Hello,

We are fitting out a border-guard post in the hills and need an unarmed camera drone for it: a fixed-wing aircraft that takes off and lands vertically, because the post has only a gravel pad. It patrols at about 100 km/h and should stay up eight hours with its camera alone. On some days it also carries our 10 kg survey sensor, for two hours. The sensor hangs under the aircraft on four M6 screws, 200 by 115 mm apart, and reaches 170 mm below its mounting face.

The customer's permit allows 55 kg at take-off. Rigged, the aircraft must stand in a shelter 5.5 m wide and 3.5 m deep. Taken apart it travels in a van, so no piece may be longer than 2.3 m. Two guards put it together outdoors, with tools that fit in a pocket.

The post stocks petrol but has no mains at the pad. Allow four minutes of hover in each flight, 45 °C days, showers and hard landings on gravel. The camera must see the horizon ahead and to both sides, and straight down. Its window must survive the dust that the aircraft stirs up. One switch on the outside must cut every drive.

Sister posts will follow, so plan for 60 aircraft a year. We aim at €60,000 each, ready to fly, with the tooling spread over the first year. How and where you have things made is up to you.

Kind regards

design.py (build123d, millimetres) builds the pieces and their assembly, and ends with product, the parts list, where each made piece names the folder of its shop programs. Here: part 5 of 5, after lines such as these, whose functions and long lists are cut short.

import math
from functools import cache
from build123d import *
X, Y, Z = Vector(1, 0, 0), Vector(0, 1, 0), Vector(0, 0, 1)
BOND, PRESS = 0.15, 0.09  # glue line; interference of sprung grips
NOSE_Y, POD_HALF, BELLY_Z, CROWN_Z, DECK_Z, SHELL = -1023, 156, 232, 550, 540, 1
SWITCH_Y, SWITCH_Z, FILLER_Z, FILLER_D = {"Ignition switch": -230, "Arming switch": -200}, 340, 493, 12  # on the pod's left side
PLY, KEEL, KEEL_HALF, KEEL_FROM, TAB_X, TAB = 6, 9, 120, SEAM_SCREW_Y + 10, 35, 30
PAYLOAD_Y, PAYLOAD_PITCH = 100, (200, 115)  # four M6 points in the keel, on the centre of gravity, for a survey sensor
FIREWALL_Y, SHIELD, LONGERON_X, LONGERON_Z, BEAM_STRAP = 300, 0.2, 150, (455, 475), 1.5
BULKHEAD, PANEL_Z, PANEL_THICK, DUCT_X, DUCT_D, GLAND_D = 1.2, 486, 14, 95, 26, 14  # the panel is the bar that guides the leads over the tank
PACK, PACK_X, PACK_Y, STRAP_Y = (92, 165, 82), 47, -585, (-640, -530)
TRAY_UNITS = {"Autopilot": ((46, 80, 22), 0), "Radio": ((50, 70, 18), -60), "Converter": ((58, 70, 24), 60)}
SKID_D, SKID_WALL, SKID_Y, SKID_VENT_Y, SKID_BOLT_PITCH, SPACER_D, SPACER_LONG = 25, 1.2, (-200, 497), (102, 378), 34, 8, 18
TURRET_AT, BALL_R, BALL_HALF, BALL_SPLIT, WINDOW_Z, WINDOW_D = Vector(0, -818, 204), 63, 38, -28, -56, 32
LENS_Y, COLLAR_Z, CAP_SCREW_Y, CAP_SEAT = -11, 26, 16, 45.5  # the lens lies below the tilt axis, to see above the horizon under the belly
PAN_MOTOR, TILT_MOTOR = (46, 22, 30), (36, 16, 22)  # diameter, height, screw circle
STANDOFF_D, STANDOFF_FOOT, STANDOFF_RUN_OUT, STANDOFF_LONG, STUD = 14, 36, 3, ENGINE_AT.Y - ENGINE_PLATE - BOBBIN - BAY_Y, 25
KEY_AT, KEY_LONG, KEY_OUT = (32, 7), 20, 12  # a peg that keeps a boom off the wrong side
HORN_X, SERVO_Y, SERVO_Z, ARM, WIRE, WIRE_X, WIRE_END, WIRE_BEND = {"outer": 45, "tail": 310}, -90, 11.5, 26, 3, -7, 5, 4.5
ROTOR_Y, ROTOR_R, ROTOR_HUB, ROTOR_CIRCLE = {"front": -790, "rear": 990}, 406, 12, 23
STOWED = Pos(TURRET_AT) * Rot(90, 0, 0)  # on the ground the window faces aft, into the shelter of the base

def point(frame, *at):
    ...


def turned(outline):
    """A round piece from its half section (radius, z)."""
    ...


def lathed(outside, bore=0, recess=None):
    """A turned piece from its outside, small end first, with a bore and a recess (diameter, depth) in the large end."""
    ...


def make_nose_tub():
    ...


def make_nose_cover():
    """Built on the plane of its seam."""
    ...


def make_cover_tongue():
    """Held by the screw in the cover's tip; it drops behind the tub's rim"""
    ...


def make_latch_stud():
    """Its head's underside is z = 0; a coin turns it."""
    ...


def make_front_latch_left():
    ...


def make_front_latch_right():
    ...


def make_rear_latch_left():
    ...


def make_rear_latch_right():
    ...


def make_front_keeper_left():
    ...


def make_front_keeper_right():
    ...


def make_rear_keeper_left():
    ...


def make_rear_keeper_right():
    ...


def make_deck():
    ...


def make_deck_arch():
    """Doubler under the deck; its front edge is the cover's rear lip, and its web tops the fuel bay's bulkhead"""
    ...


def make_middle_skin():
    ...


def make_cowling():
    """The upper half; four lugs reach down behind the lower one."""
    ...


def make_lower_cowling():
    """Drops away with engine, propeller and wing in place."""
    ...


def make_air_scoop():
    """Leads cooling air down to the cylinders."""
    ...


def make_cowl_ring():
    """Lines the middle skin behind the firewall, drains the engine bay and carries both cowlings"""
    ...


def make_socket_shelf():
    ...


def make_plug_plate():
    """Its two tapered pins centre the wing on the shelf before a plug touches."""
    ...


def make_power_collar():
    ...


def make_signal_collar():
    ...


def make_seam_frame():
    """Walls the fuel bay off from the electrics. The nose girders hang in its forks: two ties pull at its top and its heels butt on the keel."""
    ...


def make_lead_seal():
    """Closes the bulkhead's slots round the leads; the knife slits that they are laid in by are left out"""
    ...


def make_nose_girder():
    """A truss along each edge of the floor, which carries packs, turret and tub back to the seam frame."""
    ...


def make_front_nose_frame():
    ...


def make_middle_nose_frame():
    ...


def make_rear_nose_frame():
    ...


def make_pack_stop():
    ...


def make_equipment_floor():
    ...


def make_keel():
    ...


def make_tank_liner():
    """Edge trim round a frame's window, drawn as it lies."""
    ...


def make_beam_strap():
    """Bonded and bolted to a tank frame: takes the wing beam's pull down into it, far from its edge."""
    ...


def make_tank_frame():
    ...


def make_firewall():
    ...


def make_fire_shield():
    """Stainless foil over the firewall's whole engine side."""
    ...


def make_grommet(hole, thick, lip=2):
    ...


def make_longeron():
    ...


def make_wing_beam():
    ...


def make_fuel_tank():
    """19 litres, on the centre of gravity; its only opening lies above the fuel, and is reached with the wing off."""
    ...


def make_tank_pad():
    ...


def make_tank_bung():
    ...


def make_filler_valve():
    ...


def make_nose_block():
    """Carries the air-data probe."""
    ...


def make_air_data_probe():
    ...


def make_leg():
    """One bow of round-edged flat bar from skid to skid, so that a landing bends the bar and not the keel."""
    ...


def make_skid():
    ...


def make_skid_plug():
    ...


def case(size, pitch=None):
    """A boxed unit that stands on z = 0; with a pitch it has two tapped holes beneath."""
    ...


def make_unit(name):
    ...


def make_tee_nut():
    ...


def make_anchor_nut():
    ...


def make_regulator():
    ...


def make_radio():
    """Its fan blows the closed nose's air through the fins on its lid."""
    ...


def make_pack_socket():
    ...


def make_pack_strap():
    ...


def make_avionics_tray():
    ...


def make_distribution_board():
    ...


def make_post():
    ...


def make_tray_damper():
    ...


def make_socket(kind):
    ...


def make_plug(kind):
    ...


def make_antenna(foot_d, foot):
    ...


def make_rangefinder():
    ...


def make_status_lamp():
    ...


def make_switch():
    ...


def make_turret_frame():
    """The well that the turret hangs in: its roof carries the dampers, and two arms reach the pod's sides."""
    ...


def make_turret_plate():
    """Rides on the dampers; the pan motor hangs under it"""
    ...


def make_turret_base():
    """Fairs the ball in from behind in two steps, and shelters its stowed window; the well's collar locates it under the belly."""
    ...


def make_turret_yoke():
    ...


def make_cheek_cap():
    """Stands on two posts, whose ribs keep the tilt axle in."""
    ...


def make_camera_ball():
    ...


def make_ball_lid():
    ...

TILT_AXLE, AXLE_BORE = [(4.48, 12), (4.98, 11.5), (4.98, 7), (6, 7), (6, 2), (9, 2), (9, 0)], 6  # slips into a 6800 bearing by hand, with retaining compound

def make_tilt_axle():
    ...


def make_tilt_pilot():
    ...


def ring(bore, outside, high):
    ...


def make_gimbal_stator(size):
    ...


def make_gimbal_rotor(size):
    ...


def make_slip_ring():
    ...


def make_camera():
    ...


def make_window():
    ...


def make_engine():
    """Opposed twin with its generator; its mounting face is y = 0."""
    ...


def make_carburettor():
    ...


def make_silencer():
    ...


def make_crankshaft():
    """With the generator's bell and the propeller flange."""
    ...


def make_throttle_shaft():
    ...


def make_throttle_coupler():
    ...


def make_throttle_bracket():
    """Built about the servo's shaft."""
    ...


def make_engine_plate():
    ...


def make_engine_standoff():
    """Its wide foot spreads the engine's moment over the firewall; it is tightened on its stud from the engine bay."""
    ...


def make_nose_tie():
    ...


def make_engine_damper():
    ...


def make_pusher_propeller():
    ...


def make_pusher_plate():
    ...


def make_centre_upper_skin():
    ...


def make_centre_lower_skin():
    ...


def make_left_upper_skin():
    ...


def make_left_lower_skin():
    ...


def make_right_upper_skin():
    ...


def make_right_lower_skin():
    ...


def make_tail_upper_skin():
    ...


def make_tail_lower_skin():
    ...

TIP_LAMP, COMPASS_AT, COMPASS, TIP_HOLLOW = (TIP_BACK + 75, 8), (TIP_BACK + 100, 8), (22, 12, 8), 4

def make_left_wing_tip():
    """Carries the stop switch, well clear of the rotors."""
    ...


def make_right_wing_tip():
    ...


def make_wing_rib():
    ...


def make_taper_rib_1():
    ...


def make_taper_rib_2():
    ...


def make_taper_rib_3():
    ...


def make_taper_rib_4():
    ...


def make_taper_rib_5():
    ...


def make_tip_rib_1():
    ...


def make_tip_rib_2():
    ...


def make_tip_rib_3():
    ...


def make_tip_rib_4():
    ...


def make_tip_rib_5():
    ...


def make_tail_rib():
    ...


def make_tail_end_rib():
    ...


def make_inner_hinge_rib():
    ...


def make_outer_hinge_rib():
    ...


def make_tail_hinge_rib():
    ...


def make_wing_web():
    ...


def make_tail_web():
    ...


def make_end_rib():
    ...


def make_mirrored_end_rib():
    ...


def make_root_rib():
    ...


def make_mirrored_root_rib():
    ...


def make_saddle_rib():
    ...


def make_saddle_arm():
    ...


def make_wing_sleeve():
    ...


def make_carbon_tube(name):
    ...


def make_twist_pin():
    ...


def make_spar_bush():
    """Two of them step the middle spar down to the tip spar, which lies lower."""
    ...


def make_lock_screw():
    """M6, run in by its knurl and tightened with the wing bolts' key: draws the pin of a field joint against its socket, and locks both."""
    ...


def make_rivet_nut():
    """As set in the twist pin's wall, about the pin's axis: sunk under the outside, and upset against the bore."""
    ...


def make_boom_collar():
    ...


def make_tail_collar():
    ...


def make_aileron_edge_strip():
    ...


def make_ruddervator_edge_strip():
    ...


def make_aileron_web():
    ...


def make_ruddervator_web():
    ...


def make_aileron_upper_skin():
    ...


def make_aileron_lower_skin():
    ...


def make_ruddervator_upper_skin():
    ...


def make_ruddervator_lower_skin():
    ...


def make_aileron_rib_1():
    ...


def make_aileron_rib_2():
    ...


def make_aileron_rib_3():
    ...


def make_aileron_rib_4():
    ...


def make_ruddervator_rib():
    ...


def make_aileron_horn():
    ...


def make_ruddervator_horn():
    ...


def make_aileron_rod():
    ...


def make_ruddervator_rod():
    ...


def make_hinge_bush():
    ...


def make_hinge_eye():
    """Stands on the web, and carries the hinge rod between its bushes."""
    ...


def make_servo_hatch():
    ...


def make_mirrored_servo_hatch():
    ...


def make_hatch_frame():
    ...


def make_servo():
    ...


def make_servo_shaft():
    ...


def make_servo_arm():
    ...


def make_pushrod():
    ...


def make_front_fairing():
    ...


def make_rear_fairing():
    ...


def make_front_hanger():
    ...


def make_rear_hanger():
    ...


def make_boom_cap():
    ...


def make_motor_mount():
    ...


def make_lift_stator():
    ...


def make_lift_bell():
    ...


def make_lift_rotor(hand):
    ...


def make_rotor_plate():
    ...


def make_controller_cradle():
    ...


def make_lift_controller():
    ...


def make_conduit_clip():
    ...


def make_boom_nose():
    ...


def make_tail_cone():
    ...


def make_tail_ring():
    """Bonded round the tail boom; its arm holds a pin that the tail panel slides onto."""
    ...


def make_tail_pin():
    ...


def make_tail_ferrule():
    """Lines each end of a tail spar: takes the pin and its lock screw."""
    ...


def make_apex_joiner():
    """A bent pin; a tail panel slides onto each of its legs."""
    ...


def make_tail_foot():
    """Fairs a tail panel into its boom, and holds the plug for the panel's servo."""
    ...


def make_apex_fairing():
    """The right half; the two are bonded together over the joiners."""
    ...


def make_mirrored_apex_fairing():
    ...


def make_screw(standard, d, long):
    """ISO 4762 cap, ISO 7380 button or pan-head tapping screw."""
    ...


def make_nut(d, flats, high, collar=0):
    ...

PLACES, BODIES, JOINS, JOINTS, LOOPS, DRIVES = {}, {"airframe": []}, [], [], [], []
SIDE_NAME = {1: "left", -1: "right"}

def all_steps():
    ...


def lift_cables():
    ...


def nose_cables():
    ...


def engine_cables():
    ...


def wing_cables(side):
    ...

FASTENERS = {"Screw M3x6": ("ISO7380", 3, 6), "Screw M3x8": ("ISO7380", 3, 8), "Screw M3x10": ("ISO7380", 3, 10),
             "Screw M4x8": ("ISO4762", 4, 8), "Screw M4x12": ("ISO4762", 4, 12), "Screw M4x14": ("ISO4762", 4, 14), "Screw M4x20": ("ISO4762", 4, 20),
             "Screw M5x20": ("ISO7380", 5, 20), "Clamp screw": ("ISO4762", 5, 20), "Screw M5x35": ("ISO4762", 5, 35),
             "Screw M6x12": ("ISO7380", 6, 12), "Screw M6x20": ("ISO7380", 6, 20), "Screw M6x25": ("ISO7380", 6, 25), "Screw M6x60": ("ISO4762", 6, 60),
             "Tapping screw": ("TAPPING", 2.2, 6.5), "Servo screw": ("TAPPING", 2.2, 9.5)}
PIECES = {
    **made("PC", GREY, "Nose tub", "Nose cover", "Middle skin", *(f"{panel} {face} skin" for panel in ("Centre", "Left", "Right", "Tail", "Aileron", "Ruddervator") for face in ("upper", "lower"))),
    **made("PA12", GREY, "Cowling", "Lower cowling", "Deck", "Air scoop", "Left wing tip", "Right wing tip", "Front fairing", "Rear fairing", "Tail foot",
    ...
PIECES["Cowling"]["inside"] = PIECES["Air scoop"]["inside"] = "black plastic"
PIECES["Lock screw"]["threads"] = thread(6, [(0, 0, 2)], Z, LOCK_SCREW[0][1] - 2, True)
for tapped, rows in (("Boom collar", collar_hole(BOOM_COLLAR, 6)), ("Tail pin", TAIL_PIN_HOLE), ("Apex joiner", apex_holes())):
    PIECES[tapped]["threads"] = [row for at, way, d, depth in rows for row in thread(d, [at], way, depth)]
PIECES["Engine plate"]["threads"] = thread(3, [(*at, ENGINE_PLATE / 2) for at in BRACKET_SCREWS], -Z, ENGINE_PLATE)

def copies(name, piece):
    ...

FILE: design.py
if __name__ == "__main__":
    order = all_steps()
    assembly = Compound(children=[
        *copies("Nose tub", make_nose_tub()),  # Nose tub
        *copies("Nose cover", make_nose_cover()),  # Nose cover
        *copies("Middle skin", make_middle_skin()),  # Middle skin
        *copies("Centre upper skin", make_centre_upper_skin()),  # Centre upper skin
        *copies("Centre lower skin", make_centre_lower_skin()),  # Centre lower skin
        *copies("Left upper skin", make_left_upper_skin()),  # Left upper skin
        *copies("Left lower skin", make_left_lower_skin()),  # Left lower skin
        *copies("Right upper skin", make_right_upper_skin()),  # Right upper skin
        *copies("Right lower skin", make_right_lower_skin()),  # Right lower skin
        *copies("Tail upper skin", make_tail_upper_skin()),  # Tail upper skin
        *copies("Tail lower skin", make_tail_lower_skin()),  # Tail lower skin
        *copies("Aileron upper skin", make_aileron_upper_skin()),  # Aileron upper skin
        *copies("Aileron lower skin", make_aileron_lower_skin()),  # Aileron lower skin
        *copies("Ruddervator upper skin", make_ruddervator_upper_skin()),  # Ruddervator upper skin
        *copies("Ruddervator lower skin", make_ruddervator_lower_skin()),  # Ruddervator lower skin
        *copies("Cowling", make_cowling()),  # Cowling
        *copies("Lower cowling", make_lower_cowling()),  # Lower cowling
        *copies("Deck", make_deck()),  # Deck
        *copies("Air scoop", make_air_scoop()),  # Air scoop
        *copies("Left wing tip", make_left_wing_tip()),  # Left wing tip
        *copies("Right wing tip", make_right_wing_tip()),  # Right wing tip
        *copies("Front fairing", make_front_fairing()),  # Front fairing
        *copies("Rear fairing", make_rear_fairing()),  # Rear fairing
        *copies("Tail foot", make_tail_foot()),  # Tail foot
        *copies("Apex fairing", make_apex_fairing()),  # Apex fairing
        *copies("Mirrored apex fairing", make_mirrored_apex_fairing()),  # Mirrored apex fairing
        *copies("Servo hatch", make_servo_hatch()),  # Servo hatch
        *copies("Mirrored servo hatch", make_mirrored_servo_hatch()),  # Mirrored servo hatch
        *copies("Turret frame", make_turret_frame()),  # Turret frame
        *copies("Turret base", make_turret_base()),  # Turret base
        *copies("Turret plate", make_turret_plate()),  # Turret plate
        *copies("Turret yoke", make_turret_yoke()),  # Turret yoke
        *copies("Cheek cap", make_cheek_cap()),  # Cheek cap

        *copies("Camera ball", make_camera_ball()),  # Camera ball
        *copies("Ball lid", make_ball_lid()),  # Ball lid
        *copies("Front latch left", make_front_latch_left()),  # Front latch left
        *copies("Front latch right", make_front_latch_right()),  # Front latch right
        *copies("Front keeper left", make_front_keeper_left()),  # Front keeper left
        *copies("Front keeper right", make_front_keeper_right()),  # Front keeper right
        *copies("Rear latch left", make_rear_latch_left()),  # Rear latch left
        *copies("Rear latch right", make_rear_latch_right()),  # Rear latch right
        *copies("Rear keeper left", make_rear_keeper_left()),  # Rear keeper left
        *copies("Rear keeper right", make_rear_keeper_right()),  # Rear keeper right
        *copies("Deck arch", make_deck_arch()),  # Deck arch
        *copies("Seam frame", make_seam_frame()),  # Seam frame
        *copies("Cowl ring", make_cowl_ring()),  # Cowl ring
        *copies("Nose block", make_nose_block()),  # Nose block
        *copies("Cover tongue", make_cover_tongue()),  # Cover tongue
        *copies("End rib", make_end_rib()),  # End rib
        *copies("Mirrored end rib", make_mirrored_end_rib()),  # Mirrored end rib
        *copies("Root rib", make_root_rib()),  # Root rib
        *copies("Mirrored root rib", make_mirrored_root_rib()),  # Mirrored root rib
        *copies("Pack stop", make_pack_stop()),  # Pack stop
        *copies("Hinge eye", make_hinge_eye()),  # Hinge eye
        *copies("Saddle rib", make_saddle_rib()),  # Saddle rib
        *copies("Saddle arm", make_saddle_arm()),  # Saddle arm
        *copies("Hatch frame", make_hatch_frame()),  # Hatch frame
        *copies("Throttle bracket", make_throttle_bracket()),  # Throttle bracket
        *copies("Controller cradle", make_controller_cradle()),  # Controller cradle
        *copies("Boom nose", make_boom_nose()),  # Boom nose
        *copies("Tail cone", make_tail_cone()),  # Tail cone
        *copies("Conduit clip", make_conduit_clip()),  # Conduit clip
        *copies("Front nose frame", make_front_nose_frame()),  # Front nose frame
        *copies("Middle nose frame", make_middle_nose_frame()),  # Middle nose frame
        *copies("Rear nose frame", make_rear_nose_frame()),  # Rear nose frame
        *copies("Equipment floor", make_equipment_floor()),  # Equipment floor
        *copies("Keel", make_keel()),  # Keel
        *copies("Tank frame", make_tank_frame()),  # Tank frame
        *copies("Firewall", make_firewall()),  # Firewall
        *copies("Longeron", make_longeron()),  # Longeron
        *copies("Nose girder", make_nose_girder()),  # Nose girder
        *copies("Wing rib", make_wing_rib()),  # Wing rib
        *copies("Taper rib 1", make_taper_rib_1()),  # Taper rib 1
        *copies("Taper rib 2", make_taper_rib_2()),  # Taper rib 2
        *copies("Taper rib 3", make_taper_rib_3()),  # Taper rib 3
        *copies("Taper rib 4", make_taper_rib_4()),  # Taper rib 4
        *copies("Taper rib 5", make_taper_rib_5()),  # Taper rib 5
        *copies("Tip rib 1", make_tip_rib_1()),  # Tip rib 1
        *copies("Tip rib 2", make_tip_rib_2()),  # Tip rib 2
        *copies("Tip rib 3", make_tip_rib_3()),  # Tip rib 3
        *copies("Tip rib 4", make_tip_rib_4()),  # Tip rib 4
        *copies("Tip rib 5", make_tip_rib_5()),  # Tip rib 5
        *copies("Tail rib", make_tail_rib()),  # Tail rib
        *copies("Tail end rib", make_tail_end_rib()),  # Tail end rib
        *copies("Inner hinge rib", make_inner_hinge_rib()),  # Inner hinge rib
        *copies("Outer hinge rib", make_outer_hinge_rib()),  # Outer hinge rib
        *copies("Tail hinge rib", make_tail_hinge_rib()),  # Tail hinge rib
        *copies("Wing web", make_wing_web()),  # Wing web
        *copies("Tail web", make_tail_web()),  # Tail web
        *copies("Socket shelf", make_socket_shelf()),  # Socket shelf
        *copies("Plug plate", make_plug_plate()),  # Plug plate
        *copies("Aileron rib 1", make_aileron_rib_1()),  # Aileron rib 1
        *copies("Aileron rib 2", make_aileron_rib_2()),  # Aileron rib 2
        *copies("Aileron rib 3", make_aileron_rib_3()),  # Aileron rib 3
        *copies("Aileron rib 4", make_aileron_rib_4()),  # Aileron rib 4
        *copies("Ruddervator rib", make_ruddervator_rib()),  # Ruddervator rib
        *copies("Aileron web", make_aileron_web()),  # Aileron web
        *copies("Ruddervator web", make_ruddervator_web()),  # Ruddervator web
        *copies("Aileron edge strip", make_aileron_edge_strip()),  # Aileron edge strip
        *copies("Ruddervator edge strip", make_ruddervator_edge_strip()),  # Ruddervator edge strip
        *copies("Wing beam", make_wing_beam()),  # Wing beam
        *copies("Beam strap", make_beam_strap()),  # Beam strap
        *copies("Avionics tray", make_avionics_tray()),  # Avionics tray
        *copies("Engine standoff", make_engine_standoff()),  # Engine standoff
        *copies("Wing sleeve", make_wing_sleeve()),  # Wing sleeve
        *copies("Spar bush", make_spar_bush()),  # Spar bush
        *copies("Tail ferrule", make_tail_ferrule()),  # Tail ferrule
        *copies("Tail pin", make_tail_pin()),  # Tail pin
        *copies("Apex joiner", make_apex_joiner()),  # Apex joiner
        *copies("Tilt axle", make_tilt_axle()),  # Tilt axle
        *copies("Tilt pilot", make_tilt_pilot()),  # Tilt pilot
        *copies("Skid plug", make_skid_plug()),  # Skid plug
        *copies("Aileron horn", make_aileron_horn()),  # Aileron horn
        *copies("Ruddervator horn", make_ruddervator_horn()),  # Ruddervator horn
        *copies("Pusher plate", make_pusher_plate()),  # Pusher plate
        *copies("Rotor plate", make_rotor_plate()),  # Rotor plate
        *copies("Nose tie", make_nose_tie()),  # Nose tie
        *copies("Twist pin", make_twist_pin()),  # Twist pin
        *copies("Aileron rod", make_aileron_rod()),  # Aileron rod
        *copies("Ruddervator rod", make_ruddervator_rod()),  # Ruddervator rod
        *copies("Skid", make_skid()),  # Skid
        *copies("Front hanger", make_front_hanger()),  # Front hanger
        *copies("Rear hanger", make_rear_hanger()),  # Rear hanger
        *copies("Boom cap", make_boom_cap()),  # Boom cap
        *copies("Boom collar", make_boom_collar()),  # Boom collar
        *copies("Tail collar", make_tail_collar()),  # Tail collar
        *copies("Tail ring", make_tail_ring()),  # Tail ring
        *copies("Motor mount", make_motor_mount()),  # Motor mount
        *copies("Engine plate", make_engine_plate()),  # Engine plate
        *copies("Leg", make_leg()),  # Leg
        *copies("Lock screw", make_lock_screw()),  # Lock screw
        *copies("Fire shield", make_fire_shield()),  # Fire shield
        *copies("Pushrod", make_pushrod()),  # Pushrod
        *copies("Hinge bush", make_hinge_bush()),  # Hinge bush
        *copies("Fuel tank", make_fuel_tank()),  # Fuel tank
        *copies("Tank pad", make_tank_pad()),  # Tank pad
        *copies("Power collar", make_power_collar()),  # Power collar
        *copies("Signal collar", make_signal_collar()),  # Signal collar
        *copies("Lead seal", make_lead_seal()),  # Lead seal
        *copies("Distribution board", make_distribution_board()),  # Distribution board
        *copies("Centre spar", make_carbon_tube("Centre spar")),  # Centre spar
        *copies("Centre rear spar", make_carbon_tube("Centre rear spar")),  # Centre rear spar
        *copies("Root spar", make_carbon_tube("Root spar")),  # Root spar
        *copies("Root rear spar", make_carbon_tube("Root rear spar")),  # Root rear spar
        *copies("Middle spar", make_carbon_tube("Middle spar")),  # Middle spar
        *copies("Tip spar", make_carbon_tube("Tip spar")),  # Tip spar
        *copies("Joiner", make_carbon_tube("Joiner")),  # Joiner
        *copies("Tail spar", make_carbon_tube("Tail spar")),  # Tail spar
        *copies("Tail rear spar", make_carbon_tube("Tail rear spar")),  # Tail rear spar
        *copies("Lift boom", make_carbon_tube("Lift boom")),  # Lift boom
        *copies("Tail boom", make_carbon_tube("Tail boom")),  # Tail boom
        *copies("Conduit", make_carbon_tube("Conduit")),  # Conduit
        *copies("Engine", make_engine()),  # Engine
        *copies("Crankshaft", make_crankshaft()),  # Crankshaft
        *copies("Carburettor", make_carburettor()),  # Carburettor
        *copies("Throttle shaft", make_throttle_shaft()),  # Throttle shaft
        *copies("Silencer", make_silencer()),  # Silencer
        *copies("Throttle coupler", make_throttle_coupler()),  # Throttle coupler
        *copies("Engine damper", make_engine_damper()),  # Engine damper
        *copies("Pusher propeller", make_pusher_propeller()),  # Pusher propeller
        *copies("Lift stator", make_lift_stator()),  # Lift stator
        *copies("Lift bell", make_lift_bell()),  # Lift bell
        *copies("Anticlockwise rotor", make_lift_rotor(1)),  # Anticlockwise rotor
        *copies("Clockwise rotor", make_lift_rotor(-1)),  # Clockwise rotor
        *copies("Lift controller", make_lift_controller()),  # Lift controller
        *copies("Servo", make_servo()),  # Servo
        *copies("Servo shaft", make_servo_shaft()),  # Servo shaft
        *copies("Servo arm", make_servo_arm()),  # Servo arm
        *copies("Pushrod keeper", ring(WIRE - PRESS, 9.7, 1.3)),  # Pushrod keeper
        *copies("Pan stator", make_gimbal_stator(PAN_MOTOR)),  # Pan stator
        *copies("Pan rotor", make_gimbal_rotor(PAN_MOTOR)),  # Pan rotor
        *copies("Tilt stator", make_gimbal_stator(TILT_MOTOR)),  # Tilt stator
        *copies("Tilt rotor", make_gimbal_rotor(TILT_MOTOR)),  # Tilt rotor
        *copies("Slip ring", make_slip_ring()),  # Slip ring
        *copies("Axle grommet", turned([(1.8, 12), (AXLE_BORE / 2 + 0.15, 12), (AXLE_BORE / 2 + 0.15, 0), (4.5, 0), (4.5, -1.5), (1.8, -1.5)])),  # Axle grommet
        *copies("Camera", make_camera()),  # Camera
        *copies("Window", make_window()),  # Window
        *copies("Bearing inner ring", ring(10, 12.9, 5)),  # Bearing inner ring
        *copies("Bearing outer ring", ring(13, 19, 5)),  # Bearing outer ring
        *copies("Gimbal controller", case((44, 32, 12))),  # Gimbal controller
        *copies("Satellite receiver", case((40, 36, 14))),  # Satellite receiver
        *copies("Compass", case(COMPASS)),  # Compass
        *copies("Air data probe", make_air_data_probe()),  # Air data probe
        *copies("Rangefinder", make_rangefinder()),  # Rangefinder
        *copies("Autopilot", case(TRAY_UNITS["Autopilot"][0])),  # Autopilot
        *copies("Radio", make_radio()),  # Radio
        *copies("Converter", case(TRAY_UNITS["Converter"][0])),  # Converter
        *copies("Lift pack", case(PACK)),  # Lift pack
        *copies("Pack strap", make_pack_strap()),  # Pack strap
        *copies("Main fuse", make_unit("Main fuse")),  # Main fuse
        *copies("Fuse box", make_unit("Fuse box")),  # Fuse box
        *copies("Battery monitor", make_unit("Battery monitor")),  # Battery monitor
        *copies("Pack socket", make_pack_socket()),  # Pack socket
        *copies("Pack plug", make_plug("pack")),  # Pack plug
        *copies("Contactor", make_unit("Contactor")),  # Contactor
        *copies("Lift power plug", make_unit("Lift power plug")),  # Lift power plug
        *copies("Regulator", make_regulator()),  # Regulator
        *copies("Ignition", make_unit("Ignition")),  # Ignition
        *copies("Fuel pump", make_unit("Fuel pump")),  # Fuel pump
        *copies("Tank bung", make_tank_bung()),  # Tank bung
        *copies("Tank liner", make_tank_liner()),  # Tank liner
        *copies("Filler valve", make_filler_valve()),  # Filler valve
        *copies("Filler nut", make_nut(FILLER_D, 18, 6)),  # Filler nut
        *copies("Telemetry antenna", make_antenna(28, 34)),  # Telemetry antenna
        *copies("Video antenna", make_antenna(14, 14)),  # Video antenna
        *copies("Lamp", make_status_lamp()),  # Lamp
        *copies("Arming switch", make_switch()),  # Arming switch
        *copies("Ignition switch", make_switch()),  # Ignition switch
        *copies("Stop switch", make_switch()),  # Stop switch
        *copies("Switch nut", make_nut(6, 10, 3)),  # Switch nut
        *copies("Power socket", make_socket("power")),  # Power socket
        *copies("Power plug", make_plug("power")),  # Power plug
        *copies("Signal socket", make_socket("signal")),  # Signal socket
        *copies("Signal plug", make_plug("signal")),  # Signal plug
        *copies("Post", make_post()),  # Post
        *copies("Tray damper", make_tray_damper()),  # Tray damper
        *copies("Turret damper", make_tray_damper()),  # Turret damper
        *copies("Tee nut", make_tee_nut()),  # Tee nut
        *copies("Tee nut M6", make_anchor_nut()),  # Tee nut M6
        *copies("Rivet nut", make_rivet_nut()),  # Rivet nut
        *copies("Skid spacer", ring(5.3, SPACER_D, SPACER_LONG)),  # Skid spacer
        *copies("Duct grommet", make_grommet(DUCT_D, KEEL + SHIELD)),  # Duct grommet
        *copies("Firewall grommet", make_grommet(GLAND_D, KEEL + SHIELD, lip=1)),  # Firewall grommet
        *copies("Skin grommet", make_grommet(GLAND_D, SHELL)),  # Skin grommet
        *copies("Screw M3x6", make_screw(*FASTENERS["Screw M3x6"])),  # Screw M3x6
        *copies("Screw M3x8", make_screw(*FASTENERS["Screw M3x8"])),  # Screw M3x8
        *copies("Screw M3x10", make_screw(*FASTENERS["Screw M3x10"])),  # Screw M3x10
        *copies("Latch stud", make_latch_stud()),  # Latch stud
        *copies("Screw M4x8", make_screw(*FASTENERS["Screw M4x8"])),  # Screw M4x8
        *copies("Screw M4x12", make_screw(*FASTENERS["Screw M4x12"])),  # Screw M4x12
        *copies("Screw M4x14", make_screw(*FASTENERS["Screw M4x14"])),  # Screw M4x14
        *copies("Screw M4x20", make_screw(*FASTENERS["Screw M4x20"])),  # Screw M4x20
        *copies("Screw M5x20", make_screw(*FASTENERS["Screw M5x20"])),  # Screw M5x20
        *copies("Clamp screw", make_screw(*FASTENERS["Clamp screw"])),  # Clamp screw
        *copies("Screw M5x35", make_screw(*FASTENERS["Screw M5x35"])),  # Screw M5x35
        *copies("Screw M6x12", make_screw(*FASTENERS["Screw M6x12"])),  # Screw M6x12
        *copies("Screw M6x20", make_screw(*FASTENERS["Screw M6x20"])),  # Screw M6x20
        *copies("Screw M6x25", make_screw(*FASTENERS["Screw M6x25"])),  # Screw M6x25
        *copies("Screw M6x60", make_screw(*FASTENERS["Screw M6x60"])),  # Screw M6x60
        *copies("Tapping screw", make_screw(*FASTENERS["Tapping screw"])),  # Tapping screw
        *copies("Servo screw", make_screw(*FASTENERS["Servo screw"])),  # Servo screw
        *copies("Nut M5", make_nut(5, 8, 4.7, 1.5)),  # Nut M5
        *copies("Nut M6", make_nut(6, 10, 5.2, 1.8)),  # Nut M6
        *copies("Washer M6", ring(6.4, 12, 1.6)),  # Washer M6
        *copies("Insert M4", turned([(2, -6), (2.5, -6), (2.5, 0), (2, 0)])),  # Insert M4
        *copies("Insert M3", turned([(1.5, -4), (2, -4), (2, 0), (1.5, 0)])),  # Insert M3
        *copies("Stud", lathed([(2.4, -STUD), (3, 0.6 - STUD), (3, 0)])),  # Stud
        *copies("Key peg", ring(0, 4, KEY_LONG)),  # Key peg
    ])

    rotors = [f"{end} {side} rotor" for end in ROTOR_Y for side in SIDE_NAME.values()]
    ailerons, tail = ([f"{side} {surface} servo" for side in SIDE_NAME.values()] for surface in ("aileron", "ruddervator"))
    product = {
        "name": "Hybrid VTOL fixed-wing camera drone",
        "yearly": 60,
        "pieces": PIECES,
        "bodies": BODIES,
        "joins": JOINS,
        "joints": JOINTS,
        "loops": LOOPS,
        "drives": DRIVES,
        "balances": True,
        "tools": [{"on": "Camera-1", "at": point(STOWED, 0, LENS_Y, WINDOW_Z), "payload_kg": 0},  # the camera is the turret's whole load
                  {"on": "Keel-1", "at": (0, PAYLOAD_Y, BELLY_Z), "payload_kg": 10}],
        "carries": [{"on": ["Fuel tank-1"], "newtons": 137}, {"on": ["Keel-1"], "newtons": 98}, {"on": ["Equipment floor-1"], "newtons": 20}],
        # Lift rail: two plugged packs in series through the link plug, 44.4 V, 220 A in hover and 430 A for seconds; main fuse, contactor, and in the fuse box 150 A for each
        #   boom's 16 mm2 pair; an 8 mm2 pair and a signal lead to each 120 A controller; three phases and the Hall sensor's lead between it and its motor.
        # Battery monitor: its shunt lies in the minus lead; it reads and balances each pack by a lead of cell taps and thermistor, and the autopilot ends the charge on its word.
        # Ahead of the contactor: 60 A and a 6 mm2 pair to the regulator (30 A to start, 12 A of charge), three 6 mm2 phases to the starter-generator (120 A for seconds); 10 A to the converter.
        # 12 V rail, 7 A in cruise and 21 A with all five servos stalled: regulator and converter, 25 A each, join by diodes on the distribution board, so either alone carries it.
        # Board outputs, each with its own fuse and plug: five servos, 3.4 A peak on 5 A; three lamps, 0.5 A; gimbal controller (pan motor; tilt motor, encoder and camera by the slip ring) 3 A;
        #   radio 2 A; contactor coil, 4 A to pull in, on 7 A; ignition and pump, 2 A together, on 5 A; autopilot 5 V 1 A.
        # The autopilot feeds and reads receiver, wing-tip compasses, pitot, rangefinder and fuel gauge, and commands controllers, starter and servos. The crank sensor's lead runs to the ignition.
        # Each 14-way wing plug: a pair each for aileron, ruddervator, lamp, 5 V and CAN, two servo signals, and on the left the stop switch's pair.
        # Red and black pairs and the motor phases are single cores; every other lead is a sheathed bundle, drawn as one strand without its small plugs
        # Fuel runs from the filler valve to the bung, and from there through the pump to the carburettor; the hoses' barbs and spring clips are left out
        # Stop: the contactor needs both the arming switch and the autopilot's command, given once the crew is clear; ignition and pump need both the ignition switch and the
        #   autopilot's command, and the radio kills them without the autopilot. The stop switch inhibits regulator and converter, which cuts all twelve drives.
        "cables": lift_cables() + nose_cables() + engine_cables() + wing_cables(1) + wing_cables(-1),
        "order": order,
        "show": [
            {"move": {ailerons[0]: 20, ailerons[1]: -20, **dict.fromkeys(tail, 25), "tilt": 110}, "seconds": 1.3},
            {"move": {**dict.fromkeys(rotors, 1080), **dict.fromkeys(ailerons + tail, 0), "pan": 120, "tilt": 30}, "seconds": 1.5, "steady": True},
            {"move": {**dict.fromkeys(rotors, 2160), "pusher": 1080, "throttle": 80, "pan": 240, "tilt": -15}, "seconds": 1.5, "steady": True},
            {"move": {"pusher": 2160, ailerons[0]: -20, ailerons[1]: 20, **dict.fromkeys(tail, -25), "pan": 150, "tilt": 45}, "seconds": 1.2, "steady": True},
            {"move": {"pusher": 2880, **dict.fromkeys(ailerons + tail, 0), "throttle": 40, "pan": 180, "tilt": 20}, "seconds": 0.8, "steady": True},
        ],
        "spec": {
            "grams": 55000 - 14000,
            "volts": 44.4,
            "loads": [{"on": "Lift stator-1", "newtons": 230, "way": Z}, {"on": "Engine-1", "newtons": 250, "way": -Y},
                      {"on": "Root spar-1", "newtons": 500, "way": Z}, {"on": "Tip spar-1", "newtons": 300, "way": Z}],
        },
    }
